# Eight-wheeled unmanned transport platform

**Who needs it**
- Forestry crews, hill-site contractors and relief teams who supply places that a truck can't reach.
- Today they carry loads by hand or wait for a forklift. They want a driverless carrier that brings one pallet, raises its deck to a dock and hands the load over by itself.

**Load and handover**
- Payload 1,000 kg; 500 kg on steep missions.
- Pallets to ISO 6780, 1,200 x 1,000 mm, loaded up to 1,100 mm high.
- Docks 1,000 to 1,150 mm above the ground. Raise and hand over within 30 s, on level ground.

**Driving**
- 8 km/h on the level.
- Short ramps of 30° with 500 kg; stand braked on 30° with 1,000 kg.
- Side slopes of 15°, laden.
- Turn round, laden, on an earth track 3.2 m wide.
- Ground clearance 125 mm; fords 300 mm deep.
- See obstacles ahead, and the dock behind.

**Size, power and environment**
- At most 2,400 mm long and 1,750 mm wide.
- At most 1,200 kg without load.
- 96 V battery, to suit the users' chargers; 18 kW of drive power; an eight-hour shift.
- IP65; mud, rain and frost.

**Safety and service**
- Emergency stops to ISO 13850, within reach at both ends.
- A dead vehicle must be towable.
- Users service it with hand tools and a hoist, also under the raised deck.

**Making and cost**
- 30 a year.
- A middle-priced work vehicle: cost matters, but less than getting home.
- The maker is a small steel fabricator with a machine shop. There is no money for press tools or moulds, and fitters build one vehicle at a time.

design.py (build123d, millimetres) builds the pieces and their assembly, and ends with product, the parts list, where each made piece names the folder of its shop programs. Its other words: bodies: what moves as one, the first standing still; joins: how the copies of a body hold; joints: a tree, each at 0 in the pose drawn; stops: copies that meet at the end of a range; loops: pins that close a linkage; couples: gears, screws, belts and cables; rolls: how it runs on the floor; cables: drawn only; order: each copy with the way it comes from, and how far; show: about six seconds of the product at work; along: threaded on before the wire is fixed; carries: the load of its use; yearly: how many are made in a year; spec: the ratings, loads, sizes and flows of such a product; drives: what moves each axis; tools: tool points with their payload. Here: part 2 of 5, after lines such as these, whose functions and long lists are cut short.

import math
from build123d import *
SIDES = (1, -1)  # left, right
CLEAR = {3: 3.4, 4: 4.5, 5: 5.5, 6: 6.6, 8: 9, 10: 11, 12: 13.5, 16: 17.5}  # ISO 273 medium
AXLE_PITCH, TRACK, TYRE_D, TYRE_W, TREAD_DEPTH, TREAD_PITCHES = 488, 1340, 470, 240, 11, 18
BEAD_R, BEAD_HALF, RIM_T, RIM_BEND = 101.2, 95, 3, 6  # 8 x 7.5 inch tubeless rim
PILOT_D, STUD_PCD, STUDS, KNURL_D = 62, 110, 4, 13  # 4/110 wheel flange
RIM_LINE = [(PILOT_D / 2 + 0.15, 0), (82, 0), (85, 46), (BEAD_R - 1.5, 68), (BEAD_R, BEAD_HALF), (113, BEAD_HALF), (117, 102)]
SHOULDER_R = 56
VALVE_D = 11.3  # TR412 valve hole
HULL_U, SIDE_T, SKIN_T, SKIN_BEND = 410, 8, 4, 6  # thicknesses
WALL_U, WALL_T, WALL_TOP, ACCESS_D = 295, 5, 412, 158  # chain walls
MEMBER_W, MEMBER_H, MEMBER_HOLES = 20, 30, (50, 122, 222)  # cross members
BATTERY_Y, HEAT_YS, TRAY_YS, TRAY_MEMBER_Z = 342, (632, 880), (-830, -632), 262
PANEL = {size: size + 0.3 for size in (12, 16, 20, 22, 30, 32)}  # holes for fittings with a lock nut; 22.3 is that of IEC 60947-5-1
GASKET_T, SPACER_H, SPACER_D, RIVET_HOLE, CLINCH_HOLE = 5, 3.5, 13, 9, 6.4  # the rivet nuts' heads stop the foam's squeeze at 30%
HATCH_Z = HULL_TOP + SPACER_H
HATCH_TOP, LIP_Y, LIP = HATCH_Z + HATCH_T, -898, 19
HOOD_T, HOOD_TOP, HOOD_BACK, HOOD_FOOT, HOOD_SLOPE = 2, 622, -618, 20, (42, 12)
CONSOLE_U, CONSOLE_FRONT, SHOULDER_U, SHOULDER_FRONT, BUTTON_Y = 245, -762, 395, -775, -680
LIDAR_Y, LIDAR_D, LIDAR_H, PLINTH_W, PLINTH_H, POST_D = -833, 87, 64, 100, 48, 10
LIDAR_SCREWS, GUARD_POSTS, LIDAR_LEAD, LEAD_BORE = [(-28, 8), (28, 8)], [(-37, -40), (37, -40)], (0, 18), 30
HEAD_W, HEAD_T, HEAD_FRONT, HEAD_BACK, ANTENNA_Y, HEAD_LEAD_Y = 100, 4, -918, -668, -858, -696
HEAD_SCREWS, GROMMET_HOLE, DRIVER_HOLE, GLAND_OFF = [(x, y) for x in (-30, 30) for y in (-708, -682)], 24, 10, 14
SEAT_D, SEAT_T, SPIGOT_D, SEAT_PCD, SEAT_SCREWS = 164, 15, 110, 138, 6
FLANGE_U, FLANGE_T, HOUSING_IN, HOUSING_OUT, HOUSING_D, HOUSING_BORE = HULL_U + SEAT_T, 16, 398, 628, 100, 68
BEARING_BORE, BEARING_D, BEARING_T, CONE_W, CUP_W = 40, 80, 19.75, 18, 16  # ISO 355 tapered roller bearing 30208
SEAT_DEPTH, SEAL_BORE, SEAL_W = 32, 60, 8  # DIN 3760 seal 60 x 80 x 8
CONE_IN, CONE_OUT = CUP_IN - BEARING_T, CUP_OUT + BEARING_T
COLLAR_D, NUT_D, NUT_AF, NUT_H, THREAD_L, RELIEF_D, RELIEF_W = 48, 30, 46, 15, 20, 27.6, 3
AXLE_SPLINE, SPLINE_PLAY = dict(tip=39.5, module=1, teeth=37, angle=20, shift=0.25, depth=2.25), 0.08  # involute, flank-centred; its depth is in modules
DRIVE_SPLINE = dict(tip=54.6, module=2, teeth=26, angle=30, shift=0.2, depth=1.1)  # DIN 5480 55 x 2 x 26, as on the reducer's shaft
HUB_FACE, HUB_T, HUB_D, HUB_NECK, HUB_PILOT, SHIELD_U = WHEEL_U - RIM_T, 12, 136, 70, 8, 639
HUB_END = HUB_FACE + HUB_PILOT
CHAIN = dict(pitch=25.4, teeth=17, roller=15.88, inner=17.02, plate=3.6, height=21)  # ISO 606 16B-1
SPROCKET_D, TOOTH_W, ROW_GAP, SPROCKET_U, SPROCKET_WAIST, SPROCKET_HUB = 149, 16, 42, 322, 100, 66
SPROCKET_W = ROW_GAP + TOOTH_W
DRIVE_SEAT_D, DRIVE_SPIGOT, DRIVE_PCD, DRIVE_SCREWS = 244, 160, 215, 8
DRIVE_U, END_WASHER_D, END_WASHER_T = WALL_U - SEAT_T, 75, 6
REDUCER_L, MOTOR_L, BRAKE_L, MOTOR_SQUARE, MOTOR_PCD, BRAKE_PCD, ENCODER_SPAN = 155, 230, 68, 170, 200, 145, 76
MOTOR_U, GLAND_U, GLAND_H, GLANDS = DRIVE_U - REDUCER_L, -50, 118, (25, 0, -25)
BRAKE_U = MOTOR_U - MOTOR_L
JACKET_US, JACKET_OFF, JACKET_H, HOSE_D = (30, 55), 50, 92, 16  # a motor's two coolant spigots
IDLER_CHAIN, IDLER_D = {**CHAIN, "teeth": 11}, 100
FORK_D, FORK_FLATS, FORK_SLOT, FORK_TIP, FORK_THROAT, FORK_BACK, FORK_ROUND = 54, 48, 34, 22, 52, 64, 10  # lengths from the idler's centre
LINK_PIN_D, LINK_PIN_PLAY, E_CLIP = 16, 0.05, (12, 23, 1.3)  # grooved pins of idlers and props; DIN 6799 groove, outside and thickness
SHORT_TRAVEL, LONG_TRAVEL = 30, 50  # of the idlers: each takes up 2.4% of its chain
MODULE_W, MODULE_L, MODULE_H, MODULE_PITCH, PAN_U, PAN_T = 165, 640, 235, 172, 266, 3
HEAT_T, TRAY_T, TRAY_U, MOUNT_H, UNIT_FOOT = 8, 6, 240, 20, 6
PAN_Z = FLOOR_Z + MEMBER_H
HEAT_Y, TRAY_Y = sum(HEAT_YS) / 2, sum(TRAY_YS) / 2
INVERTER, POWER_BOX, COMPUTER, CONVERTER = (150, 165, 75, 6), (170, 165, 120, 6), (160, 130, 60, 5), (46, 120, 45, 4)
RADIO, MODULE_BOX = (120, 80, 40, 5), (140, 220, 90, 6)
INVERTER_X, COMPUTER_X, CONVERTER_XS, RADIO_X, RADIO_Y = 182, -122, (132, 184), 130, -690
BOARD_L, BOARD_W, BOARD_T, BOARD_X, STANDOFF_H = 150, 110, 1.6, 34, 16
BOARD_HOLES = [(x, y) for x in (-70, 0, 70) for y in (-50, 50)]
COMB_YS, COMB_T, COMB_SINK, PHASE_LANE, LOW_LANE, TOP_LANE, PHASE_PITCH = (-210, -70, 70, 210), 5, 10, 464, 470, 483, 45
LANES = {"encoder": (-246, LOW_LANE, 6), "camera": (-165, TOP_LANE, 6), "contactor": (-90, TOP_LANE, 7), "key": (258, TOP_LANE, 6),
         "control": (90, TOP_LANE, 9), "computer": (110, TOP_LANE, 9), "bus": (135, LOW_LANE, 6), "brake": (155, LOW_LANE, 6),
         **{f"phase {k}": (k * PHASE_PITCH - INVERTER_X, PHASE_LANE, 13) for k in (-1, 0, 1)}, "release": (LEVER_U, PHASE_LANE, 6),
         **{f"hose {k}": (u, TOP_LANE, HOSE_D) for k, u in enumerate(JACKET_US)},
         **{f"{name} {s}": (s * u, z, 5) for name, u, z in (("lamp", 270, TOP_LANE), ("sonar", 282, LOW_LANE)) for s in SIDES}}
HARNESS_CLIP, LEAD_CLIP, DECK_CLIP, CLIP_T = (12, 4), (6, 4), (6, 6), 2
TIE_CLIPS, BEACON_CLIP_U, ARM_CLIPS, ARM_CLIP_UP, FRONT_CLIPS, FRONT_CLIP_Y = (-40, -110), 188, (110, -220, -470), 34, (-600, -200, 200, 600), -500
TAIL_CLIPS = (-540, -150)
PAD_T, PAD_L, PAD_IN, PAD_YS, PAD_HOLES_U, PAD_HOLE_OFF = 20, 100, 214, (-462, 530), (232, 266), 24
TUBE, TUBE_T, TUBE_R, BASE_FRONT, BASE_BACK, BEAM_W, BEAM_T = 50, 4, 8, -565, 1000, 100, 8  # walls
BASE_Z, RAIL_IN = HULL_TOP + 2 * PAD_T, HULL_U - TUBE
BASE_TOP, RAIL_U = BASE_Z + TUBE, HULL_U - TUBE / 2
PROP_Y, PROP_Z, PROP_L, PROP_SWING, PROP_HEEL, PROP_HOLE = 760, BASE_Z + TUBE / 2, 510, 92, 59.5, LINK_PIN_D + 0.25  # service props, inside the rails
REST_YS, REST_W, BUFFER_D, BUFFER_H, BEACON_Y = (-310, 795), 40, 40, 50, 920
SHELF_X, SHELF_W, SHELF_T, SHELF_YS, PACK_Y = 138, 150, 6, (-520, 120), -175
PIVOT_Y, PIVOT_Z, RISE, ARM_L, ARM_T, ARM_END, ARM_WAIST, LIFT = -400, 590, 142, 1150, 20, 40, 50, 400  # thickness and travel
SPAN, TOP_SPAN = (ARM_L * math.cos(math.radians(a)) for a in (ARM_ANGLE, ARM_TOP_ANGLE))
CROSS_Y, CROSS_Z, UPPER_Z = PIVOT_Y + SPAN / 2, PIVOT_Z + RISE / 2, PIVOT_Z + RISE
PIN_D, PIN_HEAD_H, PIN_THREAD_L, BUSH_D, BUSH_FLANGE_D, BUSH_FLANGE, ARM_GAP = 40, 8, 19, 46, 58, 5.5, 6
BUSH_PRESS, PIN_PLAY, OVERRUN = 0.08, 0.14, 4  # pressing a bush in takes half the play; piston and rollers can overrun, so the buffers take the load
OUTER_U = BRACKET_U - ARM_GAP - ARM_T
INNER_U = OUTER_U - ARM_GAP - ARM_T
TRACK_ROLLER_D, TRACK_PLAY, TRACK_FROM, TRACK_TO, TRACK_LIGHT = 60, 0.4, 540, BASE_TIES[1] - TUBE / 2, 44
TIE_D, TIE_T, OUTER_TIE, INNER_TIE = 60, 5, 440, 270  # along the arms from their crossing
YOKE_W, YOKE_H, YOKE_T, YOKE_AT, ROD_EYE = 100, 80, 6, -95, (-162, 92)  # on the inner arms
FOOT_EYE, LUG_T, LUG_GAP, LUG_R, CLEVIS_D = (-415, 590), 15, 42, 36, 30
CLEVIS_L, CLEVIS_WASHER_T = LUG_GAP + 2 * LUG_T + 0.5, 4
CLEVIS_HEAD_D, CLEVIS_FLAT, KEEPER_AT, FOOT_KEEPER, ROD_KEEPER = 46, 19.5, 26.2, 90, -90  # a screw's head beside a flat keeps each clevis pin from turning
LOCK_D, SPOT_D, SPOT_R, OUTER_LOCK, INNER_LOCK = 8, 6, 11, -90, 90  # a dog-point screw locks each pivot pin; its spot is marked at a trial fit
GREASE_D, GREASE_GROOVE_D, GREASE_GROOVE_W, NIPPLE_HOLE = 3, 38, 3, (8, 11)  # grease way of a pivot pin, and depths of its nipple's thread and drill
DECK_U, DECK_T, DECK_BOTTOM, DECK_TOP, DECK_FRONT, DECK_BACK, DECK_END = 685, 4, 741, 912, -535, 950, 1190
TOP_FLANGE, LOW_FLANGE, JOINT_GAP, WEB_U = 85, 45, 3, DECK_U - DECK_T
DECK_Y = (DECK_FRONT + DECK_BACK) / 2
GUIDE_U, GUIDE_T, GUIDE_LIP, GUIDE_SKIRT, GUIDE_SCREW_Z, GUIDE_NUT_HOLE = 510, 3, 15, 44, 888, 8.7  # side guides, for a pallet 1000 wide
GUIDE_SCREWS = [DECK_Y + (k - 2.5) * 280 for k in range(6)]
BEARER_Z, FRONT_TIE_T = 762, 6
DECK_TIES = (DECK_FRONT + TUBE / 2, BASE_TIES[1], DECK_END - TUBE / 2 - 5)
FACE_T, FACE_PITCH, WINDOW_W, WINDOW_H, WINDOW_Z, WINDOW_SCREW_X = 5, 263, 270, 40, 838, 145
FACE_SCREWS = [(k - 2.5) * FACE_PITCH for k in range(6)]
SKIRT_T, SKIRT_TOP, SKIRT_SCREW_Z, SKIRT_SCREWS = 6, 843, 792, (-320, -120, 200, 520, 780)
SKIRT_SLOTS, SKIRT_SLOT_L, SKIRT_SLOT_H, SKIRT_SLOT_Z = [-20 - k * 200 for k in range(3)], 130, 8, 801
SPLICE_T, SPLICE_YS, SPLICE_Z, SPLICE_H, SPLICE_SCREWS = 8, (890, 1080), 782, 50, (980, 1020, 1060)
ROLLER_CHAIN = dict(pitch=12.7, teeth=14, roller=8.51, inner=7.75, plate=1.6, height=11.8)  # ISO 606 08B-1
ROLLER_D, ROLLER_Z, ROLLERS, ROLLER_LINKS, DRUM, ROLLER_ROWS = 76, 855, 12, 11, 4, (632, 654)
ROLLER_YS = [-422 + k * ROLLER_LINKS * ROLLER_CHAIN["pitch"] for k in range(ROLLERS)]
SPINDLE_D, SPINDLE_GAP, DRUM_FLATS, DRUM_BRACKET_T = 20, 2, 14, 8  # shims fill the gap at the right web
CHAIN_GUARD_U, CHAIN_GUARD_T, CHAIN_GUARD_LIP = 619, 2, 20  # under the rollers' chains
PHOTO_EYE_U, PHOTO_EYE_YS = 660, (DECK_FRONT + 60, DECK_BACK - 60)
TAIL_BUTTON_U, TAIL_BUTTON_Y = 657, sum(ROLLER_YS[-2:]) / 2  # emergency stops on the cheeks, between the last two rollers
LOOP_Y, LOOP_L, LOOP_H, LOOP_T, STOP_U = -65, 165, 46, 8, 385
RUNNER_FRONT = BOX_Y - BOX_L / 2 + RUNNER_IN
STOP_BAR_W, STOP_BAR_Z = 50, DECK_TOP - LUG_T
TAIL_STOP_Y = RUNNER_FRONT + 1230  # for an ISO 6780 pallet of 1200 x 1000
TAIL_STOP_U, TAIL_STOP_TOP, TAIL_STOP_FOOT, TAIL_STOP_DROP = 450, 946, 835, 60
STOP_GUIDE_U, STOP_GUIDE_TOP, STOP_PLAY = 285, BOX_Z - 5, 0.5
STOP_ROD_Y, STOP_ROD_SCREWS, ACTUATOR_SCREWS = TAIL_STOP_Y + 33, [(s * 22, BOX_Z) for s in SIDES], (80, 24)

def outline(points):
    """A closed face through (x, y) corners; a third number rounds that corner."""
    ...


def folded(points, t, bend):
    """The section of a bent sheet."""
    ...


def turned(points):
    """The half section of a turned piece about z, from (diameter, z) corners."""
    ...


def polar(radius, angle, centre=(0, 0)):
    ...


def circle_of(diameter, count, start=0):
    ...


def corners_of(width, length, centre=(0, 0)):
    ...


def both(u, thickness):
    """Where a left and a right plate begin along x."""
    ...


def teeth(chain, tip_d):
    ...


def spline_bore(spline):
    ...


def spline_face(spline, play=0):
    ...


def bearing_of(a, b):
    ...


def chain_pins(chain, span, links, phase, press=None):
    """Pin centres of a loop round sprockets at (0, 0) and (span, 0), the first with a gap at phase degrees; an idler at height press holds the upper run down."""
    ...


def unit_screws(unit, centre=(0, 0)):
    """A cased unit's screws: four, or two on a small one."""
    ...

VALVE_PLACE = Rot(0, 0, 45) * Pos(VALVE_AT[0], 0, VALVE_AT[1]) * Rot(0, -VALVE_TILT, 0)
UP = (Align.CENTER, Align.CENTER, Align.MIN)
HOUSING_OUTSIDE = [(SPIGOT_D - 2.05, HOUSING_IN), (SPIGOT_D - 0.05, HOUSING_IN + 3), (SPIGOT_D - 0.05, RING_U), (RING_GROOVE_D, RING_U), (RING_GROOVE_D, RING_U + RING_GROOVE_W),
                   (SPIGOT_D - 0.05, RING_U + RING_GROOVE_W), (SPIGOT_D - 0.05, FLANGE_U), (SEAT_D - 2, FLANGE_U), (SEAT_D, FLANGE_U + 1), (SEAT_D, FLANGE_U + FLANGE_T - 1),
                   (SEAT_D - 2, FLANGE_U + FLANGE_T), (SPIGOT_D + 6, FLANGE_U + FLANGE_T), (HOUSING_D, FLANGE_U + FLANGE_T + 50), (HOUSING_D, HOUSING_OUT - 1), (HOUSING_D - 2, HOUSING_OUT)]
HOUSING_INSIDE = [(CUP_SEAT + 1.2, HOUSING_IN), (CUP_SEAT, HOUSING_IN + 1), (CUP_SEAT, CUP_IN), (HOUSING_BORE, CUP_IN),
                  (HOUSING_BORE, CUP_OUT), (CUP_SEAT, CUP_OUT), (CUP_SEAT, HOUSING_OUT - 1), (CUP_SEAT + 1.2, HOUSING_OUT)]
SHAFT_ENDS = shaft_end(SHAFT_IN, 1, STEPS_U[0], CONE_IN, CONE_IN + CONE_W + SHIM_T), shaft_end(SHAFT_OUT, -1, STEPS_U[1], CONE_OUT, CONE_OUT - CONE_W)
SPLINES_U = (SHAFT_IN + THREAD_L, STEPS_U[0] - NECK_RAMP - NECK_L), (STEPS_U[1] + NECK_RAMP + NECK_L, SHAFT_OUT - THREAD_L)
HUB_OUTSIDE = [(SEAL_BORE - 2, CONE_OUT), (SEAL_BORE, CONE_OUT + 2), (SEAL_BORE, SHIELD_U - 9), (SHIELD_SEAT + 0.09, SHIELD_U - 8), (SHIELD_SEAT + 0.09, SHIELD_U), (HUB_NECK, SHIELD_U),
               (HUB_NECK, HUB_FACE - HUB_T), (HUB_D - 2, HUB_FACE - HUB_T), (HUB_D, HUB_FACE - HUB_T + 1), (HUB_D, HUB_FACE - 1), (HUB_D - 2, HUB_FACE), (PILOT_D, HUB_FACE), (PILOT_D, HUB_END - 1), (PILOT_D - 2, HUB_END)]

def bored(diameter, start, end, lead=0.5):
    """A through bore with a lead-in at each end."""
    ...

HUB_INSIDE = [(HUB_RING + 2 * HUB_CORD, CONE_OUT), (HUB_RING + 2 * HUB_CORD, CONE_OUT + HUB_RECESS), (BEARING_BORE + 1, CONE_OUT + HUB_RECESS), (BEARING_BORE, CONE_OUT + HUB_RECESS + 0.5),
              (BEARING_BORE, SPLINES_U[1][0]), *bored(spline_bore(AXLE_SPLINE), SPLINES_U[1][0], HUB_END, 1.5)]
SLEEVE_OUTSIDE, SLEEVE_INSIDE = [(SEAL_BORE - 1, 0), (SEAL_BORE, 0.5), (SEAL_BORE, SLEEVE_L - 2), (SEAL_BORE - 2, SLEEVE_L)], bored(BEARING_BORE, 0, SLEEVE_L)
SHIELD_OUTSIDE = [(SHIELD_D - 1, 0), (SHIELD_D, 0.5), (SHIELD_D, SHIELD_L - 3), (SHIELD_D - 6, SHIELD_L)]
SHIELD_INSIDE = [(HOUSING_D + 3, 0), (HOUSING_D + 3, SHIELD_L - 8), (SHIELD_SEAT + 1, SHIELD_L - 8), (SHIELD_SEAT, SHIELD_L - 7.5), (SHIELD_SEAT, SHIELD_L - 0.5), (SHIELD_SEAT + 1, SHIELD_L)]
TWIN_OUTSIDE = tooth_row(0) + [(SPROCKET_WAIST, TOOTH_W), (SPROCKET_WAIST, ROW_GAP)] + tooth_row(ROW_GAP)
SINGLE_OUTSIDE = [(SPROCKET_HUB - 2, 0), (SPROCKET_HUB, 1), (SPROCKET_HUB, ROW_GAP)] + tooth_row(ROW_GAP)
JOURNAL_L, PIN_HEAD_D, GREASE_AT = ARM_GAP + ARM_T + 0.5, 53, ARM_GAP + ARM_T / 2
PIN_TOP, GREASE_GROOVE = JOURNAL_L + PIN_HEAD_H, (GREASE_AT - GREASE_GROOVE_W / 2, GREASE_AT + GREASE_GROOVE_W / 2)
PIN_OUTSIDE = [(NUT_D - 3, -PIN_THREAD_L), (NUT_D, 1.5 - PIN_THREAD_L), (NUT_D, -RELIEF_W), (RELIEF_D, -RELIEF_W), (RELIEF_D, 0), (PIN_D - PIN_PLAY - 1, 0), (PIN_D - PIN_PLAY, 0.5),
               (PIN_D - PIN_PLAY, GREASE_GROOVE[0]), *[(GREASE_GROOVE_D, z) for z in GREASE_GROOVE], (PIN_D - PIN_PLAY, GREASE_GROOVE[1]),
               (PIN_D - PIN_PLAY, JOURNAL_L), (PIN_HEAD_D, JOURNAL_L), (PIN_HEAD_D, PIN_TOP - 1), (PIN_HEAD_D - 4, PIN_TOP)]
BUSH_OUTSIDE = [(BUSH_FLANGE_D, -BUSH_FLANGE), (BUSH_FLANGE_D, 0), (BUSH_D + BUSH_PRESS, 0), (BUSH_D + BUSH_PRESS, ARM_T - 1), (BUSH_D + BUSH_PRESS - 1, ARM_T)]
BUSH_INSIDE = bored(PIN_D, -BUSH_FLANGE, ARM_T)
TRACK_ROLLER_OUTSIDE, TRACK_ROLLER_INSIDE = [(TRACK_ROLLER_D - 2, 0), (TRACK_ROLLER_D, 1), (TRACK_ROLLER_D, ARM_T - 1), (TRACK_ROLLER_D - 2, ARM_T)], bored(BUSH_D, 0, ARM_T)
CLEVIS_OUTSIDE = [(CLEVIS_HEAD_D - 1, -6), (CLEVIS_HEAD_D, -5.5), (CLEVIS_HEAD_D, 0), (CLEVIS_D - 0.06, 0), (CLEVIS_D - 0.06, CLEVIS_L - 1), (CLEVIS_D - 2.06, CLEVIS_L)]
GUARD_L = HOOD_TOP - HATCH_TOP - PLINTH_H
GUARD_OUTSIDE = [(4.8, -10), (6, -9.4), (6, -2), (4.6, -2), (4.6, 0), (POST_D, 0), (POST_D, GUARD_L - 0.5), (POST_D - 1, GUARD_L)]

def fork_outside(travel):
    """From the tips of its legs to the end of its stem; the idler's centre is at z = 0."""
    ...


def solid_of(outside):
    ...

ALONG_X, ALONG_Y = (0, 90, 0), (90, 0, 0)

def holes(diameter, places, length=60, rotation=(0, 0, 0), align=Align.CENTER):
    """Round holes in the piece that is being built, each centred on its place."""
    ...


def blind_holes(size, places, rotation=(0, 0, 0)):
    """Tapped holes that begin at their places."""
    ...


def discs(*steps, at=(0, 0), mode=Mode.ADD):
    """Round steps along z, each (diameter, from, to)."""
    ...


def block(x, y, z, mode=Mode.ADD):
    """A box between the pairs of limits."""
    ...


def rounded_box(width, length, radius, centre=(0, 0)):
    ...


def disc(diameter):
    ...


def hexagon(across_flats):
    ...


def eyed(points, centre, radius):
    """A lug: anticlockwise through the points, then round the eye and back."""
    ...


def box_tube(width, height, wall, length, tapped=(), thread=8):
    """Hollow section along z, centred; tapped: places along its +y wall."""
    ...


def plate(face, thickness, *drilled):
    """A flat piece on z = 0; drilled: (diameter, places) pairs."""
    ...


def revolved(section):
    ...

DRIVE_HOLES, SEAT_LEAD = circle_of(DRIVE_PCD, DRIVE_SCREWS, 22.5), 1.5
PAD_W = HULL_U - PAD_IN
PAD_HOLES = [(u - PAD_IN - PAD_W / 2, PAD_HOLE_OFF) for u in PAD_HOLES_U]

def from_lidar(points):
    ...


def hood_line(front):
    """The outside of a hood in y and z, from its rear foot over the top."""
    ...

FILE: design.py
def make_shoulder_cheek():
    top = [(*p, 2 * HOOD_T) for p in hood_line(SHOULDER_FRONT)[2:5]]
    return plate(outline([(HOOD_BACK, HATCH_TOP), *top, (SHOULDER_FRONT, HATCH_TOP)]), HOOD_T)


def make_plinth():
    with BuildPart() as piece:
        extrude(rounded_box(PLINTH_W, PLINTH_W, 10), PLINTH_H)
        chamfer(piece.edges().group_by(Axis.Z)[-1], 3)
        holes(CLEAR[6], LIDAR_SCREWS, 2 * PLINTH_H)
        holes(LEAD_BORE, [LIDAR_LEAD], 2 * PLINTH_H)
        holes(6, [(*p, PLINTH_H) for p in GUARD_POSTS], 2 * 12)
        holes(5, [(*p, PLINTH_H) for p in GUARD_POSTS], 2 * 16)
    return piece.part


def make_guard_post():
    with BuildPart() as piece:
        revolve(turned(solid_of(GUARD_OUTSIDE)), Axis.Z)
        blind_holes(5, [(0, 0, GUARD_L)])
    return piece.part


HEAD_L, HEAD_Y = HEAD_BACK - HEAD_FRONT, (HEAD_BACK + HEAD_FRONT) / 2


def make_sensor_head():
    """Square tube along z; its -y wall lies on the console, and z runs toward the nose."""
    under = lambda points: [(x, -HEAD_W / 2, HEAD_Y - y) for x, y in points]
    with BuildPart() as piece:
        add(box_tube(HEAD_W, HEAD_W, HEAD_T, HEAD_L))
        holes(4, under(HEAD_SCREWS), 10, ALONG_Y)
        holes(CLEAR[5], under(from_lidar(GUARD_POSTS)), 10, ALONG_Y)
        holes(DRIVER_HOLE, [(x, -y, z) for x, y, z in under(from_lidar(GUARD_POSTS))], 10, ALONG_Y)  # the antenna covers these
        holes(GROMMET_HOLE, under([(0, HEAD_LEAD_Y)]), 10, ALONG_Y)
        holes(20, [(0, HEAD_W / 2, HEAD_Y - ANTENNA_Y)], 10, ALONG_Y)
    return piece.part


def make_head_cap():
    return plate(rounded_box(HEAD_W, HEAD_W, 2 * HEAD_T), HEAD_T)


# ---------------------------------------------------------------- axle units and wheels
def make_axle_housing():
    with BuildPart() as piece:
        revolve(turned(HOUSING_OUTSIDE + HOUSING_INSIDE[::-1]), Axis.Z)
        holes(CLEAR[10], [(*p, FLANGE_U + FLANGE_T / 2) for p in circle_of(SEAT_PCD, SEAT_SCREWS)], FLANGE_T)
    return piece.part


def key_face(width, length):
    return Plane.YZ * rounded_box(width, length, width / 2)


def cut_spline(spline, start, end):
    """Cuts the gaps between a shaft's teeth."""
    extrude(Pos(0, 0, start) * (disc(spline["tip"] + 2) - spline_face(spline, SPLINE_PLAY)), end - start, dir=(0, 0, 1), mode=Mode.SUBTRACT)


def broach_spline(spline, start, end):
    extrude(Pos(0, 0, start) * spline_face(spline), end - start, dir=(0, 0, 1), mode=Mode.SUBTRACT)


def make_axle_shaft():
    with BuildPart() as piece:
        revolve(turned(solid_of(SHAFT_ENDS[0] + SHAFT_ENDS[1][::-1])), Axis.Z)
        for start, end in SPLINES_U:
            cut_spline(AXLE_SPLINE, start, end)
    return piece.part


def make_hub():
    with BuildPart() as piece:
        revolve(turned(HUB_OUTSIDE + HUB_INSIDE[::-1]), Axis.Z)
        broach_spline(AXLE_SPLINE, CONE_OUT, HUB_END)
        holes(KNURL_D, [(*p, HUB_FACE - HUB_T / 2) for p in circle_of(STUD_PCD, STUDS)], HUB_T)
    return piece.part


def make_seal_sleeve():
    return revolved(SLEEVE_OUTSIDE + SLEEVE_INSIDE[::-1])


def make_mud_shield():
    return revolved(SHIELD_OUTSIDE + SHIELD_INSIDE[::-1])


def sprocket(outside, spline):
    with BuildPart() as piece:
        revolve(turned(outside + bored(spline_bore(spline), 0, SPROCKET_W)[::-1]), Axis.Z)
        extrude(teeth(CHAIN, SPROCKET_D + 1), SPROCKET_W, dir=(0, 0, 1), mode=Mode.INTERSECT)
        broach_spline(spline, 0, SPROCKET_W)
    return piece.part


def make_twin_sprocket():
    return sprocket(TWIN_OUTSIDE, AXLE_SPLINE)


def make_end_sprocket():
    return sprocket(SINGLE_OUTSIDE, AXLE_SPLINE)


def make_drive_sprocket():
    return sprocket(TWIN_OUTSIDE, DRIVE_SPLINE)


def make_end_washer():
    return plate(disc(END_WASHER_D), END_WASHER_T, (CLEAR[16], [(0, 0)]))


def fork(travel):
    """It carries an idler; the nut under the bridge jacks it down, and the one above locks it."""
    with BuildPart() as piece:
        revolve(turned(solid_of(fork_outside(travel))), Axis.Z)
        extrude(Plane.YZ * rounded_box(FORK_SLOT, 2 * FORK_THROAT, FORK_ROUND), FORK_D, both=True, mode=Mode.SUBTRACT)
        for s in SIDES:  # seats for the pin's head and clip
            extrude(Plane.YZ * rounded_box(FORK_FLATS, 2 * (FORK_TIP + FORK_ROUND), FORK_ROUND, (s * FORK_FLATS, 0)), FORK_D, both=True, mode=Mode.SUBTRACT)
        holes(LINK_PIN_D, [(0, 0, 0)], FORK_D, ALONG_Y)
    return piece.part


def make_short_fork():
    return fork(SHORT_TRAVEL)


def make_long_fork():
    return fork(LONG_TRAVEL)


def rim_half(valve):
    with BuildPart() as piece:
        revolve(Plane.XZ * folded(RIM_LINE, RIM_T, RIM_BEND), Axis.Z)
        holes(CLEAR[12], circle_of(STUD_PCD, STUDS), 10)
        if valve:
            holes(VALVE_D, [VALVE_PLACE], 12)
    return piece.part


def make_inner_rim():
    return rim_half(False)


def make_outer_rim():
    return rim_half(True)


# ---------------------------------------------------------------- electrics
MODULE_XS = (-MODULE_PITCH, 0, MODULE_PITCH)
MODULE_SCREWS = [(s * x, j * BATTERY_Y) for s in SIDES for x in MEMBER_HOLES for j in (-1, 1)]
POLE_X, POLE_Y, POLE_H, LINK_T = 35, 285, 12, 4
POLE_Z = PAN_Z + PAN_T + MODULE_H + POLE_H
HEAT_UNITS = [(POWER_BOX, 0), (INVERTER, INVERTER_X), (INVERTER, -INVERTER_X)]
HEAT_SCREWS = [(s * MEMBER_HOLES[-1], y) for s in SIDES for y in HEAT_YS]
TRAY_SCREWS = [(s * MEMBER_HOLES[-1], y) for s in SIDES for y in TRAY_YS]
CONVERTER_SCREWS = [p for x in CONVERTER_XS for p in unit_screws(CONVERTER, (x, TRAY_Y))]
STANDOFFS = [(BOARD_X - y, TRAY_Y + x) for x, y in BOARD_HOLES]
# The controller's plugs on its board, whose length lies along x
PLUGS = {"supply": (55, 44), "stop loop": (35, 44), "left brake": (15, 44), "right brake": (-15, 44), "contactor": (-35, 44), "lamps": (-55, 44),
         "computer": (-52, -44), "drives": (-20, -44), "sonars": (22, -44)}


def make_battery_tray():
    with BuildPart() as piece:
        extrude(Plane.XZ * folded([(-PAN_U, 55), (-PAN_U, 0), (PAN_U, 0), (PAN_U, 55)], PAN_T, 1.5 * PAN_T), BATTERY_Y + MEMBER_W, both=True)
        holes(CLEAR[8], MODULE_SCREWS, 10)
    return piece.part


def make_battery_link():
    span = MODULE_PITCH - 2 * POLE_X
    return plate(rounded_box(span + 26, 26, 6), LINK_T, (CLEAR[8], [(-span / 2, 0), (span / 2, 0)]))


def make_heat_plate():
    tapped = [p for unit, x in HEAT_UNITS for p in unit_screws(unit, (x, HEAT_Y))]
    return plate(rounded_box(2 * PAN_U, HEAT_YS[1] - HEAT_YS[0] + 32, 10, (0, HEAT_Y)), HEAT_T, (CLEAR[8], HEAT_SCREWS), (6, tapped))


def make_electronics_tray():
    return plate(rounded_box(2 * TRAY_U, TRAY_YS[1] - TRAY_YS[0] + 28, 10, (0, TRAY_Y)), TRAY_T,
                 (CLEAR[8], TRAY_SCREWS), (5, unit_screws(COMPUTER, (COMPUTER_X, TRAY_Y))), (4, CONVERTER_SCREWS), (4.2, STANDOFFS))


def make_cable_comb():
    """Drawn in x and z. It is halved over both chain walls, and the middle hatch shuts its slots."""
    top, foot, outer, inner = HATCH_Z - 0.4, WALL_TOP - 2 * COMB_SINK, WALL_U + 20, WALL_U - 16
    half = [(inner, POLE_Z - 6, 4), (inner, foot, 2), (outer, foot, 2), (outer, top, 4)]
    with BuildPart() as piece:
        extrude(outline(half + [(-p[0], *p[1:]) for p in half[::-1]]), COMB_T)
        for x in both(WALL_U, WALL_T):
            block((x - 0.2, x + WALL_T + 0.2), (foot, WALL_TOP - COMB_SINK), (0, COMB_T), Mode.SUBTRACT)
        for x, z, d in LANES.values():
            r = d / 2 + 0.75
            extrude(outline([(x - r, top), (x - r, z - r, r), (x + r, z - r, r), (x + r, top)]), COMB_T, mode=Mode.SUBTRACT)
    return piece.part


def make_controller_board():
    return plate(rounded_box(BOARD_L, BOARD_W, 0), BOARD_T, (3.2, BOARD_HOLES))


# ---------------------------------------------------------------- lift
BASE_Y, BEAM_BACK = (BASE_FRONT + BASE_BACK) / 2, BASE_FRONT + BEAM_W


def make_base_foot():
    return plate(rounded_box(PAD_W, PAD_L, 6), PAD_T, (CLEAR[16], PAD_HOLES))


def make_base_rail():
    with BuildPart() as piece:
        add(box_tube(TUBE, TUBE, TUBE_T, BASE_BACK - BASE_FRONT, [BASE_Y - BEACON_Y], 12))
        holes(LINK_PIN_D, [(0, 0, BASE_Y - PROP_Y)], 2 * TUBE, ALONG_X)
    return piece.part


def make_prop():
    """Drawn in y and z about its pin. Swung up past centre, its heel bears on the base tie, and the deck is let down until the upper track stands on it."""
    half = TUBE / 2
    rim = [(0, PROP_HEEL), (-16, PROP_HEEL), (-50, half), (-PROP_L, 14), (-PROP_L, -14), (-300, -half)]
    return plate(eyed(rim, (0, 0), half), LUG_T, (PROP_HOLE, [(0, 0)]))


def make_base_beam():
    return box_tube(BEAM_W, TUBE, BEAM_T, 2 * RAIL_IN)


def make_middle_tie():
    return box_tube(TUBE, TUBE, TUBE_T, 2 * RAIL_IN, [*TIE_CLIPS, -BEACON_CLIP_U, BEACON_CLIP_U], 4)


def make_base_tie():
    return box_tube(TUBE, TUBE, TUBE_T, 2 * RAIL_IN, [-BEACON_CLIP_U, BEACON_CLIP_U], 4)


REST_H = BEARER_Z - BUFFER_H - BASE_TOP


def make_rest_post():
    with BuildPart() as piece:
        Box(REST_W, REST_W, REST_H, align=UP)
        blind_holes(8, [(0, 0, REST_H)])
    return piece.part


def make_shelf():
    return plate(rounded_box(SHELF_W, SHELF_YS[1] - SHELF_YS[0], 8, (0, sum(SHELF_YS) / 2)), SHELF_T, (6, unit_screws(MODULE_BOX, (0, PACK_Y))))


def lock_hole(centre, angle):
    """For a pivot pin's lock screw, from the plate's edge into its thread."""
    holes(LOCK_D, [Pos(*centre, ARM_T / 2) * Rot(0, 0, angle)], 60, ALONG_X, UP)


def pivot_plate(face, centre):
    with BuildPart() as piece:
        add(plate(face, ARM_T, (NUT_D, [centre])))
        lock_hole(centre, 0)
    return piece.part


def make_pivot_bracket():
    """Drawn in y and z, notched over the front beam."""
    rim = [(BASE_FRONT + 10, BASE_TOP), (BEAM_BACK, BASE_TOP), (BEAM_BACK, BASE_Z), (PIVOT_Y + 48, BASE_Z), (PIVOT_Y + 48, 668, 20), (PIVOT_Y - 22, 668, 20), (BASE_FRONT + 10, BASE_TOP + 16, 6)]
    return pivot_plate(outline(rim), (PIVOT_Y, PIVOT_Z))


def make_foot_lug():
    rim = [(BASE_FRONT + 14, BASE_TOP + 22), (BASE_FRONT + 14, BASE_TOP), (BEAM_BACK, BASE_TOP), (BEAM_BACK, BASE_Z + 2)]
    return plate(eyed(rim, FOOT_EYE, LUG_R + 8), LUG_T, (CLEVIS_D, [FOOT_EYE]), (8, [polar(KEEPER_AT, FOOT_KEEPER, FOOT_EYE)]))


SLOT_YS, SLOT_W = (PIVOT_Y + TOP_SPAN - OVERRUN, PIVOT_Y + SPAN + OVERRUN), TRACK_ROLLER_D + TRACK_PLAY


def make_track():
    """Drawn in y, and z from the roller's centre; the deeper side takes the load."""
    with BuildPart() as piece:
        extrude(outline([(TRACK_FROM, BASE_Z - PIVOT_Z), (TRACK_TO, BASE_Z - PIVOT_Z), (TRACK_TO, TRACK_LIGHT, 20), (TRACK_FROM, TRACK_LIGHT, 20)]), ARM_T)
        extrude(rounded_box(SLOT_YS[1] - SLOT_YS[0] + SLOT_W, SLOT_W, SLOT_W / 2, (sum(SLOT_YS) / 2, 0)), ARM_T, mode=Mode.SUBTRACT)
    return piece.part


def arm(bushed, tapped, lock, clips=()):
    tip, end = ARM_L / 2 + ARM_END, ARM_END - 1
    half = [(160, -ARM_WAIST), (tip, -end, end - 1), (tip, end, end - 1), (160, ARM_WAIST)]
    with BuildPart() as piece:
        extrude(outline(half + [(-p[0], -p[1], *p[2:]) for p in half]), ARM_T)
        holes(BUSH_D, [(k * ARM_L / 2, 0) for k in bushed])
        holes(NUT_D, [(k * ARM_L / 2, 0) for k in tapped])
        for k in tapped:
            lock_hole((k * ARM_L / 2, 0), lock)
        if clips:
            blind_holes(4, [(along, ARM_CLIP_UP, ARM_T) for along in clips])
    return piece.part


def make_outer_arm():
    return arm((-1, 0), (1,), OUTER_LOCK)


def make_inner_arm():
    return arm((-1,), (0, 1), INNER_LOCK, ARM_CLIPS)


def round_tie(half):
    with BuildPart() as piece:
        discs((TIE_D, -half, half))
        discs((TIE_D - 2 * TIE_T, -half, half), mode=Mode.SUBTRACT)
    return piece.part


def make_outer_tie():
    return round_tie(OUTER_U)


def make_inner_tie():
    return round_tie(INNER_U)


def make_yoke():
    return box_tube(YOKE_W, YOKE_H, YOKE_T, 2 * INNER_U)


def make_rod_lug():
    """Drawn along the inner arms, notched over the yoke."""
    front, top, back = YOKE_AT - YOKE_W / 2, YOKE_H / 2, YOKE_AT + YOKE_W / 2 - 14
    rim = [(front - 18, 14 - top), (front, 14 - top), (front, top), (back, top), (back, top + 16)]
    return plate(eyed(rim, ROD_EYE, LUG_R), LUG_T, (CLEVIS_D, [ROD_EYE]), (8, [polar(KEEPER_AT, ROD_KEEPER, ROD_EYE)]))


PIN_FLATS = 46


def make_pivot_pin():
    with BuildPart() as piece:
        revolve(turned(solid_of(PIN_OUTSIDE)), Axis.Z)
        for s in SIDES:  # spanner flats
            block((-PIN_D, PIN_D), (s * PIN_FLATS / 2, s * PIN_D), (JOURNAL_L + 2, PIN_TOP), Mode.SUBTRACT)
        discs((6, PIN_TOP - NIPPLE_HOLE[0], PIN_TOP), (5, PIN_TOP - NIPPLE_HOLE[1], PIN_TOP), (GREASE_D + 1, GREASE_AT - GREASE_D, PIN_TOP), mode=Mode.SUBTRACT)
        holes(GREASE_D, [(0, 0, GREASE_AT)], PIN_D, ALONG_X, UP)
        holes(SPOT_D, [(SPOT_R, 0, -ARM_T / 2)], PIN_D, ALONG_X, UP)
    return piece.part

def make_pivot_bush():
    return revolved(BUSH_OUTSIDE + BUSH_INSIDE[::-1])


def make_track_roller():
    return revolved(TRACK_ROLLER_OUTSIDE + TRACK_ROLLER_INSIDE[::-1])


def make_clevis_pin():
    with BuildPart() as piece:
        revolve(turned(solid_of(CLEVIS_OUTSIDE)), Axis.Z)
        block((CLEVIS_FLAT, CLEVIS_D), (-CLEVIS_D, CLEVIS_D), (CLEVIS_OUTSIDE[0][1], 0), Mode.SUBTRACT)
        blind_holes(12, [(0, 0, CLEVIS_L)])
    return piece.part


def make_clevis_washer():
    return plate(disc(CLEVIS_D + 12), CLEVIS_WASHER_T, (CLEAR[12], [(0, 0)]))


# ---------------------------------------------------------------- deck
def side_beam(front, back, side):
    """The long beams are open at the top, so that the rollers lift out; the cheeks' flanges lead a pallet in between the side guides."""
    cheek = back == DECK_END
    section = folded([(DECK_U - LOW_FLANGE, DECK_BOTTOM), (DECK_U, DECK_BOTTOM), (DECK_U, DECK_TOP), *[(GUIDE_U, DECK_TOP)] * cheek], DECK_T, SKIN_BEND)
    within = lambda ys: [y for y in ys if front < y < back]
    with BuildPart() as piece:
        extrude(Pos(0, front) * (Plane.XZ * section), back - front, dir=(0, 1, 0))
        holes(CLEAR[8], [(DECK_U, y, ROLLER_Z) for y in within(ROLLER_YS)] + [(DECK_U, y, SPLICE_Z) for y in within(SPLICE_SCREWS)], 20, ALONG_X)
        if cheek:
            extrude(Pos(0, 0, DECK_TOP) * outline([(GUIDE_U, front), (DECK_U - TOP_FLANGE, back), (GUIDE_U, back)]), -DECK_T, mode=Mode.SUBTRACT)
            holes(PANEL[22], [(TAIL_BUTTON_U, TAIL_BUTTON_Y, DECK_TOP)], 20)
        else:
            holes(CLEAR[6], [(DECK_U, y, SKIRT_SCREW_Z) for y in SKIRT_SCREWS] + [(DECK_U, y, GUIDE_SCREW_Z) for y in GUIDE_SCREWS], 20, ALONG_X)
        if side < 0:
            mirror(about=Plane.YZ, mode=Mode.REPLACE)
    return piece.part


def make_left_beam():
    return side_beam(DECK_FRONT, DECK_BACK, 1)


def make_right_beam():
    return side_beam(DECK_FRONT, DECK_BACK, -1)


def make_left_cheek():
    return side_beam(DECK_BACK + JOINT_GAP, DECK_END, 1)


def make_right_cheek():
    return side_beam(DECK_BACK + JOINT_GAP, DECK_END, -1)


def make_side_guide():
    """Centred on y = 0. It covers the rollers' ends and chains, and its inner lip holds the pallet across."""
    section = folded([(WEB_U, DECK_TOP - GUIDE_SKIRT), (WEB_U, DECK_TOP), (GUIDE_U, DECK_TOP), (GUIDE_U, DECK_TOP - GUIDE_LIP)], GUIDE_T, GUIDE_T)
    with BuildPart() as piece:
        extrude(Plane.XZ * section, DECK_BACK - DECK_Y, both=True)
        holes(GUIDE_NUT_HOLE, [(WEB_U, y - DECK_Y, GUIDE_SCREW_Z) for y in GUIDE_SCREWS], 20, ALONG_X)
        holes(PANEL[12], [(PHOTO_EYE_U, y - DECK_Y, DECK_TOP) for y in PHOTO_EYE_YS], 20)
    return piece.part


def make_chain_guard():
    """Welded inside the left beam, it shuts the rollers' chains off from below. Its notches clear the leads of drum and stop button, and the tail's cheek."""
    floor, front, back = BEARER_Z + TUBE, ROLLER_YS[0] - 32, DECK_TIES[2] - TUBE / 2 - 2
    section = folded([(CHAIN_GUARD_U, floor + CHAIN_GUARD_LIP), (CHAIN_GUARD_U, floor), (WEB_U, floor)], CHAIN_GUARD_T, CHAIN_GUARD_T)
    with BuildPart() as piece:
        extrude(Pos(0, front) * (Plane.XZ * section), back - front, dir=(0, 1, 0))
        for width, ys in ((22, (ROLLER_YS[DRUM] - 26, ROLLER_YS[DRUM] + 8)), (2, (DECK_BACK, back)), (WEB_U - TAIL_BUTTON_U + 6, (TAIL_BUTTON_Y - 6, TAIL_BUTTON_Y + 6))):
            block((WEB_U - width, WEB_U), ys, (floor, floor + CHAIN_GUARD_T), Mode.SUBTRACT)
    return piece.part


def make_drum_bracket():
    """Drawn about the drum's axis; its slot takes the flats of the spindle, and with them the motor's torque."""
    slot, floor, top = DRUM_FLATS / 2 + 0.15, -SPINDLE_D / 2 - 2, DECK_TOP - GUIDE_SKIRT - ROLLER_Z - 1
    half = [(30, -30, 6), (30, top, 3), (slot + 1, top), (slot, top - 2), (slot, floor, 2)]
    return plate(outline(half + [(-p[0], *p[1:]) for p in half[::-1]]), DRUM_BRACKET_T)


def make_front_tie():
    """Its +y wall faces the nose, and +x is up."""
    with BuildPart() as piece:
        add(box_tube(TUBE, TUBE, FRONT_TIE_T, 2 * WEB_U, FACE_SCREWS, 6))
        holes(6, [(TUBE / 2, DECK_TIES[0] - FRONT_CLIP_Y, x) for x in FRONT_CLIPS], 3 * FRONT_TIE_T, ALONG_X)
    return piece.part


def make_deck_tie():
    """Its -x wall faces the nose. The first one carries the tail stop's actuator and cable; in the tail's the holes drain the tube."""
    with BuildPart() as piece:
        add(box_tube(TUBE, TUBE, TUBE_T, 2 * WEB_U))
        holes(6, [(-TUBE / 2, z, x) for x, z in corners_of(*ACTUATOR_SCREWS)], 3 * TUBE_T, ALONG_X)
        holes(6, [(0, -TUBE / 2, x) for x in TAIL_CLIPS], 3 * TUBE_T, ALONG_Y)
    return piece.part


TIE_Z, BEARER_Y, TIE_BACK, TIE_FACE = BEARER_Z + TUBE / 2, (DECK_TIES[0] + DECK_TIES[1]) / 2, DECK_FRONT + TUBE, DECK_TIES[1] - TUBE / 2


def make_bearer():
    return box_tube(TUBE, TUBE, TUBE_T, DECK_TIES[1] - DECK_TIES[0] - TUBE)


def make_deck_lug():
    top = BEARER_Z + TUBE - 2
    rim = [(PIVOT_Y - 10, top), (TIE_BACK, top), (TIE_BACK, BEARER_Z), (DECK_FRONT + 10, BEARER_Z), (DECK_FRONT + 10, BEARER_Z - 18)]
    return pivot_plate(eyed(rim, (PIVOT_Y, UPPER_Z), LUG_R), (PIVOT_Y, UPPER_Z))


def make_splice():
    return plate(rounded_box(SPLICE_YS[1] - SPLICE_YS[0], SPLICE_H, 6, (sum(SPLICE_YS) / 2, SPLICE_Z)), SPLICE_T, (8, [(y, SPLICE_Z) for y in SPLICE_SCREWS]))


def make_load_stop():
    foot, back = BEARER_Z + TUBE, RUNNER_FRONT - 6
    return plate(outline([(DECK_FRONT + 8, foot), (TIE_BACK - 10, foot), (back, foot + 40), (back, STOP_BAR_Z), (DECK_FRONT + 8, STOP_BAR_Z)]), LUG_T)


def make_stop_bar():
    with BuildPart() as piece:
        Box(STOP_BAR_W, LUG_T, 2 * GUIDE_U - 10)
    return piece.part


def make_tail_stop():
    """Drawn in x and z, raised. Its ears run inside the two guides, and keep it in the middle."""
    ear, wing = STOP_GUIDE_U - STOP_PLAY, BEARER_Z + TUBE + TAIL_STOP_DROP + 4
    ear_end, heel = TAIL_STOP_FOOT - TAIL_STOP_DROP - 20, STOP_GUIDE_U + LUG_T + 8
    half = [(ear - 40, TAIL_STOP_FOOT, 10), (ear - 26, ear_end, 4), (ear, ear_end, 4), (ear, TAIL_STOP_FOOT), (heel, TAIL_STOP_FOOT, 4), (heel + 22, wing, 10),
            (TAIL_STOP_U, wing, 6), (TAIL_STOP_U, DECK_TOP + 4, 6), (TAIL_STOP_U - 60, TAIL_STOP_TOP, 20)]
    return plate(outline(half + [(-p[0], *p[1:]) for p in half[::-1]]), LUG_T, (6, STOP_ROD_SCREWS))


def make_stop_guide():
    """Drawn in y and z. It stands between two rollers, and takes the load's thrust from the tail stop into the deck tie."""
    front, back, floor = TAIL_STOP_Y - STOP_PLAY, TAIL_STOP_Y + LUG_T + STOP_PLAY, TAIL_STOP_FOOT - TAIL_STOP_DROP - 3
    rim = [(front - 32, floor - 28, 10), (TIE_FACE - 20, floor - 28, 10), (TIE_FACE, BEARER_Z + TUBE_R), (TIE_FACE, BEARER_Z + TUBE - TUBE_R), (back + 28, BEARER_Z + TUBE + 6, 8), (back + 28, STOP_GUIDE_TOP, 6),
           (back, STOP_GUIDE_TOP, 2), (back, floor, 2), (front, floor, 2), (front, STOP_GUIDE_TOP, 2), (front - 12, STOP_GUIDE_TOP, 4), (front - 12, TAIL_STOP_FOOT, 10), (front - 32, TAIL_STOP_FOOT - 35, 10)]
    return plate(outline(rim), LUG_T)


def make_lashing_loop():
    with BuildPart() as piece:
        extrude(outline([(-LOOP_L / 2, 0), (LOOP_L / 2, 0), (LOOP_L / 2, LOOP_H, 18), (-LOOP_L / 2, LOOP_H, 18)]), LOOP_T)
        extrude(rounded_box(LOOP_L - 56, 20, 10, (0, 18)), LOOP_T, mode=Mode.SUBTRACT)
    return piece.part


def make_front_plate():
    """Drawn in x and z."""
    with BuildPart() as piece:
        extrude(rounded_box(2 * (DECK_U + SKIRT_T), DECK_TOP - DECK_BOTTOM, 3, (0, (DECK_TOP + DECK_BOTTOM) / 2)), FACE_T)
        extrude(rounded_box(WINDOW_W, WINDOW_H, 3, (0, WINDOW_Z)), FACE_T, mode=Mode.SUBTRACT)
        holes(CLEAR[6], [(x, TIE_Z) for x in FACE_SCREWS])
        holes(CLEAR[5], [(s * WINDOW_SCREW_X, WINDOW_Z) for s in SIDES])
    return piece.part


SINK_D = 13.5  # for ISO 10642 M6


def skirt(side):
    """Drawn as seen from outside."""
    with BuildPart() as piece:
        extrude(rounded_box(DECK_BACK - DECK_FRONT, SKIRT_TOP - DECK_BOTTOM, 2, (side * (DECK_BACK + DECK_FRONT) / 2, (SKIRT_TOP + DECK_BOTTOM) / 2)), SKIRT_T)
        for y in SKIRT_SLOTS:
            extrude(rounded_box(SKIRT_SLOT_L, SKIRT_SLOT_H, SKIRT_SLOT_H / 2, (side * y, SKIRT_SLOT_Z)), SKIRT_T, mode=Mode.SUBTRACT)
        with Locations(*[(side * y, SKIRT_SCREW_Z, SKIRT_T) for y in SKIRT_SCREWS]):
            CounterSinkHole(CLEAR[6] / 2, SINK_D / 2, counter_sink_angle=90)
    return piece.part


def make_left_skirt():
    return skirt(1)


def make_right_skirt():
    return skirt(-1)


# ---------------------------------------------------------------- bought: fasteners, bearings and seals
def shank(d, length):
    return [(0, -length), (d - min(1.2, 0.24 * d), -length), (d, min(0.6, 0.12 * d) - length), (d, 0)]


def screw(standard, d, length):
    """ISO 4762, 7380, 10642 or 4017; it bears on z = 0."""
    with BuildPart() as piece:
        if standard == "ISO4017":
            flats, top = {6: (10, 4), 12: (18, 7.5), 16: (24, 10)}[d]
            revolve(turned([*shank(d, length), (0, 0)]), Axis.Z)
            extrude(hexagon(flats), top)
        else:
            if standard == "ISO4762":
                head, top = {3: 5.5, 4: 7, 5: 8.5, 6: 10, 8: 13, 10: 16, 12: 18, 16: 24}[d], d
                section = [*shank(d, length), (head, 0), (head, 0.9 * d), (head - 0.18 * d, top)]
            elif standard == "ISO7380":
                head, top = {5: 9.5, 6: 10.5, 8: 14}[d], 0.55 * d
                section = [*shank(d, length), (head, 0), (head, 0.15 * top), (0.9 * head, 0.42 * top), (0.72 * d, top)]
            else:
                top, section = 0, [*shank(d, length)[:-1], (d, -0.62 * d), (2.24 * d, 0)]
            revolve(turned([*section, (0, top)]), Axis.Z)
            key, deep = (0.8 * d, 0.55 * d) if standard == "ISO4762" else (0.6 * d, 0.35 * d)
            extrude(Pos(0, 0, top) * hexagon(key), -deep, mode=Mode.SUBTRACT)
    return piece.part


def nut(d, flats, height, collar=0):
    with BuildPart() as piece:
        extrude(hexagon(flats), height)
        revolve(turned([(0, 0), (flats, 0), (1.2 * flats, 0.08 * flats), (1.2 * flats, height - 0.08 * flats), (flats, height), (0, height)]), Axis.Z, mode=Mode.INTERSECT)
        if collar:
            revolve(turned([(0, height), (0.94 * flats, height), (0.8 * flats, height + collar), (0, height + collar)]), Axis.Z)
        holes(d, [(0, 0)])
    return piece.part


def ring(bore, outside, height):
    return revolved([(bore, 0), (outside, 0), (outside, height), (bore, height)])


def make_rivet_nut():
    """Closed end and spacer head; the bulge that setting forms under the sheet is left off."""
    return revolved([(0, -16.5), (RIVET_HOLE - 1, -16.5), (RIVET_HOLE + 0.04, -15), (RIVET_HOLE + 0.04, 0), (SPACER_D, 0), (SPACER_D, SPACER_H), (CLEAR[6], SPACER_H), (CLEAR[6], -5), (6, -5), (6, -14.5), (0, -14.5)])


def make_blind_nut():
    """Self-clinching, with a closed end; it is pressed into the sheet from below."""
    return revolved([(0, -9.8), (9.6, -9.8), (9.6, 0), (CLINCH_HOLE + 0.04, 0), (CLINCH_HOLE + 0.04, 1.4), (5, 1.4), (5, -6.2), (0, -6.2)])


def clip_reach(clip):
    """From a P-clip's screw to the middle of its eye, along its foot and above it."""
    bore, size = clip
    return bore / 2 + CLIP_T + size + 3, bore / 2 + CLIP_T


def p_clip(clip):
    """Its foot lies on z = 0, and the cable runs along y."""
    (bore, size), (reach, height) = clip, clip_reach(clip)
    with BuildPart() as piece:
        block((-size - 1, reach), (-1.25 * size, 1.25 * size), (0, CLIP_T))
        with Locations((reach, 0, height + 0.05)):
            Cylinder(height, 2.5 * size, rotation=ALONG_Y)
        holes(bore, [(reach, 0, height)], rotation=ALONG_Y)
        holes(CLEAR[size], [(0, 0)])
    return piece.part


def make_wheel_stud():
    return revolved(solid_of([(19, -4), (19, 0), (KNURL_D + 0.04, 0), (KNURL_D + 0.04, HUB_T - 1), (12, HUB_T), (12, 37), (10.5, 38)]))


def make_guide_nut():
    return revolved([(6, -0.9), (GUIDE_NUT_HOLE, -0.9), (GUIDE_NUT_HOLE, 0), (11, 0), (11, 4), (6, 4)])


def make_lock_screw():
    """ISO 4028; its dog stands on z = 0."""
    with BuildPart() as piece:
        revolve(turned(solid_of([(5.5, 0), (5.5, 4.3), (LOCK_D, 5.5), (LOCK_D, 19.4), (LOCK_D - 1.2, 20)])), Axis.Z)
        extrude(Pos(0, 0, 20) * hexagon(4), -5, mode=Mode.SUBTRACT)
    return piece.part


def make_grease_nipple():
    with BuildPart() as piece:
        revolve(turned(solid_of([(5, -5.5), (6, -5), (6, 3), (4, 4.5), (4, 6), (6.5, 7.5, 1), (3.5, 10)])), Axis.Z)
        extrude(hexagon(7), 3)
    return piece.part


def link_pin(grip):
    """A headed pin with a groove for an E-clip; its head bears on z = 0."""
    (groove, outside, thickness), shank_d = E_CLIP, LINK_PIN_D - LINK_PIN_PLAY
    end = grip + thickness + 0.05
    return revolved(solid_of([(outside - 1, -3), (outside, -2.5), (outside, 0), (shank_d, 0), (shank_d, grip), (groove, grip), (groove, end), (shank_d, end), (shank_d, end + 2.2), (shank_d - 1.6, end + 3)]))


def make_e_clip():
    groove, outside, thickness = E_CLIP
    with BuildPart() as piece:
        add(ring(groove, outside, thickness))
        block((0, outside), (-0.44 * groove, 0.44 * groove), (0, thickness), Mode.SUBTRACT)
    return piece.part


def make_bearing_cone():
    """With its rollers; its back face is on z = 0."""
    return revolved([(BEARING_BORE, 0), (58, 0), (58, 3), (72.9, 4), (65.9, CONE_W), (BEARING_BORE, CONE_W)])


def make_bearing_cup():
    front = BEARING_T - CUP_W
    return revolved([(73.2, front), (BEARING_D, front), (BEARING_D, BEARING_T), (65.2, BEARING_T)])


def make_shaft_seal():
    return revolved([(SEAL_BORE + 3, 0), (BEARING_D, 0), (BEARING_D, SEAL_W), (BEARING_D - 4, SEAL_W), (BEARING_D - 4, 2.5), (SEAL_BORE + 6, 2.5), (SEAL_BORE + 4, SEAL_W - 1), (SEAL_BORE - 0.4, SEAL_W - 2)])


def make_idler_inner():
    """The wide inner ring, with its rollers."""
    half = FORK_SLOT / 2 - 0.1
    return revolved([(LINK_PIN_D, -half), (26, -half), (26, -12), (38, -12), (38, 12), (26, 12), (26, half), (LINK_PIN_D, half)])


def make_idler_outer():
    """The sprocket, with outer ring and seals."""
    with BuildPart() as piece:
        extrude(teeth(IDLER_CHAIN, IDLER_D), TOOTH_W / 2, both=True)
        discs((56, -15, 15))
        discs((38.06, -12.05, 12.05), (27, -15, 15), mode=Mode.SUBTRACT)
    return piece.part


def o_ring(bore, cord):
    with BuildPart() as piece:
        Torus((bore + cord) / 2, cord / 2)
    return piece.part


def roller_chain(chain, pins):
    """Rollers and plates on a loop of pin centres, about z = 0."""
    half, t, high = chain["inner"] / 2, chain["plate"], chain["height"]
    with BuildPart() as piece:
        with Locations(*pins):
            Cylinder(chain["roller"] / 2, 2 * half)
        links = []
        for k, (a, b) in enumerate(zip(pins, pins[1:] + pins[:1])):
            size = high - 0.1 * high * (k % 2)
            face = Pos((a[0] + b[0]) / 2, (a[1] + b[1]) / 2) * Rot(0, 0, bearing_of(a, b)) * rounded_box(math.dist(a, b) + size, size, size / 2)
            links += [Solid.extrude(Pos(0, 0, s * (half + t * (k % 2))) * face, (0, 0, s * t)) for s in SIDES]
        add(links)
    return piece.part


def make_deck_chain():
    return roller_chain(ROLLER_CHAIN, chain_pins(ROLLER_CHAIN, ROLLER_YS[1] - ROLLER_YS[0], 2 * ROLLER_LINKS + ROLLER_CHAIN["teeth"], 0))


# ---------------------------------------------------------------- bought: wheels and drives
def make_tyre():
    crown, half, heel, step = TYRE_D / 2, TYRE_W / 2, BEAD_R - 0.3, 360 / TREAD_PITCHES
    base = crown - TREAD_DEPTH
    whole = lambda corners: Plane.XZ * outline(corners + [(p[0], -p[1], *p[2:]) for p in corners[::-1]])
    carcass = whole([(base, half, SHOULDER_R), (150, half, 40), (120, BEAD_HALF), (heel + 7, BEAD_HALF), (heel, BEAD_HALF - 7), (heel - 0.8, 76), (120, 82), (152, half - 7, 34), (base - 7, half - 7, SHOULDER_R - 7)])
    band = Solid.make_cylinder(crown, TYRE_W, Plane.XY.offset(-half)) - Solid.make_cylinder(base - 5, TYRE_W, Plane.XY.offset(-half))
    slope = whole([(crown - 3, 76), (crown - 13, 100), (crown - 39, half - 1), (base - 44, half - 6), (base - 22, 97), (base - 5.5, 70)])
    slope = Solid.extrude(Pos(0, -40) * slope, (0, 80, 0))
    # Blocks as seen from outside, round the tyre and across it: one in the middle, a staggered pair, and a pair on the shoulders
    knob = [(-33, 0), (-14, -25), (22, -25), (33, -11), (20, 0), (33, 11), (22, 25), (-14, 25)]
    shoulder = [(-30, 92), (-10, 68), (22, 74), (26, 113), (-22, 113)]
    rows = [(0, band, knob), *[(step / 2, band, [(y, s * (48 + z * 0.85)) for y, z in knob]) for s in SIDES], *[(0, slope, [(y, s * z) for y, z in shoulder]) for s in SIDES]]
    blocks = [Rot(0, 0, turn) * (stock & Solid.extrude(Plane.YZ.offset(150) * outline(shape), (100, 0, 0))) for turn, stock, shape in rows]
    with BuildPart() as piece:
        revolve(Rot(0, 0, step / 4) * carcass, Axis.Z)
        add([Rot(0, 0, (k + 0.5) * step) * lump for k in range(TREAD_PITCHES) for lump in blocks], clean=False)
    return piece.part


def make_valve():
    return revolved(solid_of([(15, -5), (16, -0.4), (VALVE_D + 0.3, -0.4), (VALVE_D + 0.3, RIM_T + 1), (8, 14), (8, 18), (9.5, 18), (9.5, 27)]))


MOTOR_SCREWS, BRAKE_SCREWS, ENCODER_SCREWS = circle_of(MOTOR_PCD, 4, 45), circle_of(BRAKE_PCD, 3, 90), circle_of(ENCODER_SPAN, 2)
DRIVE_FLANGE_T, MOTOR_FLANGE_T, STUB_END = 16, 14, SPROCKET_U + SPROCKET_W - 1


def make_reducer_case():
    with BuildPart() as piece:
        discs((DRIVE_SPIGOT - 0.05, DRIVE_U, WALL_U + WALL_T), (DRIVE_SEAT_D - 4, DRIVE_U - DRIVE_FLANGE_T, DRIVE_U), (180, MOTOR_U + 70, DRIVE_U), (160, MOTOR_U, DRIVE_U))
        extrude(Pos(0, 0, MOTOR_U) * rounded_box(MOTOR_SQUARE, MOTOR_SQUARE, 14), 20)
        discs((70.2, MOTOR_U + 70, SPROCKET_U), (140.4, MOTOR_U + 70, DRIVE_U - 30), (50.2, MOTOR_U, MOTOR_U + 70), (114.4, MOTOR_U, MOTOR_U + 5), mode=Mode.SUBTRACT)
        holes(CLEAR[12], [(*p, DRIVE_U) for p in DRIVE_HOLES], 2 * DRIVE_FLANGE_T)
        holes(10, [(*p, MOTOR_U) for p in MOTOR_SCREWS], 40)
    return piece.part


def make_reducer_output():
    """Planet carrier and splined shaft."""
    with BuildPart() as piece:
        discs((140, MOTOR_U + 70.2, DRIVE_U - 30.2), (70, DRIVE_U - 40, SPROCKET_U), (DRIVE_SPLINE["tip"], SPROCKET_U, STUB_END))
        cut_spline(DRIVE_SPLINE, SPROCKET_U, STUB_END)
        discs((16, STUB_END - 36, STUB_END), (24.4, MOTOR_U + 60, MOTOR_U + 110), mode=Mode.SUBTRACT)
    return piece.part


def make_reducer_input():
    """Sun shaft, with a keyed socket for the motor."""
    with BuildPart() as piece:
        discs((50, MOTOR_U + 6, MOTOR_U + 69.8), (24, MOTOR_U + 60, MOTOR_U + 108))
        discs((32, MOTOR_U, MOTOR_U + 56), mode=Mode.SUBTRACT)
        block((0, 19.3), (-5, 5), (MOTOR_U, MOTOR_U + 56), Mode.SUBTRACT)
    return piece.part


def make_motor_stator():
    """With its coolant jacket."""
    with BuildPart() as piece:
        discs((158, BRAKE_U, MOTOR_U), (172, BRAKE_U, MOTOR_U - 30), (114.3, MOTOR_U, MOTOR_U + 4))
        with Locations(*[(JACKET_OFF, JACKET_H - 20, u) for u in JACKET_US]):
            Cylinder(HOSE_D / 2, 40, rotation=ALONG_Y)
        extrude(Pos(0, 0, MOTOR_U) * rounded_box(MOTOR_SQUARE, MOTOR_SQUARE, 14), -MOTOR_FLANGE_T)
        block((-40, 40), (70, GLAND_H + 16), (GLAND_U + 10, GLAND_U + 110))  # terminal box
        for x in GLANDS:
            discs((22, GLAND_U, GLAND_U + 10), at=(x, GLAND_H))
        discs((101, BRAKE_U + 30, MOTOR_U - 30), (35.1, BRAKE_U, MOTOR_U + 4), mode=Mode.SUBTRACT)
        holes(CLEAR[10], [(*p, MOTOR_U) for p in MOTOR_SCREWS], 2 * MOTOR_FLANGE_T)
        holes(8, [(*p, BRAKE_U) for p in BRAKE_SCREWS], 36)
    return piece.part
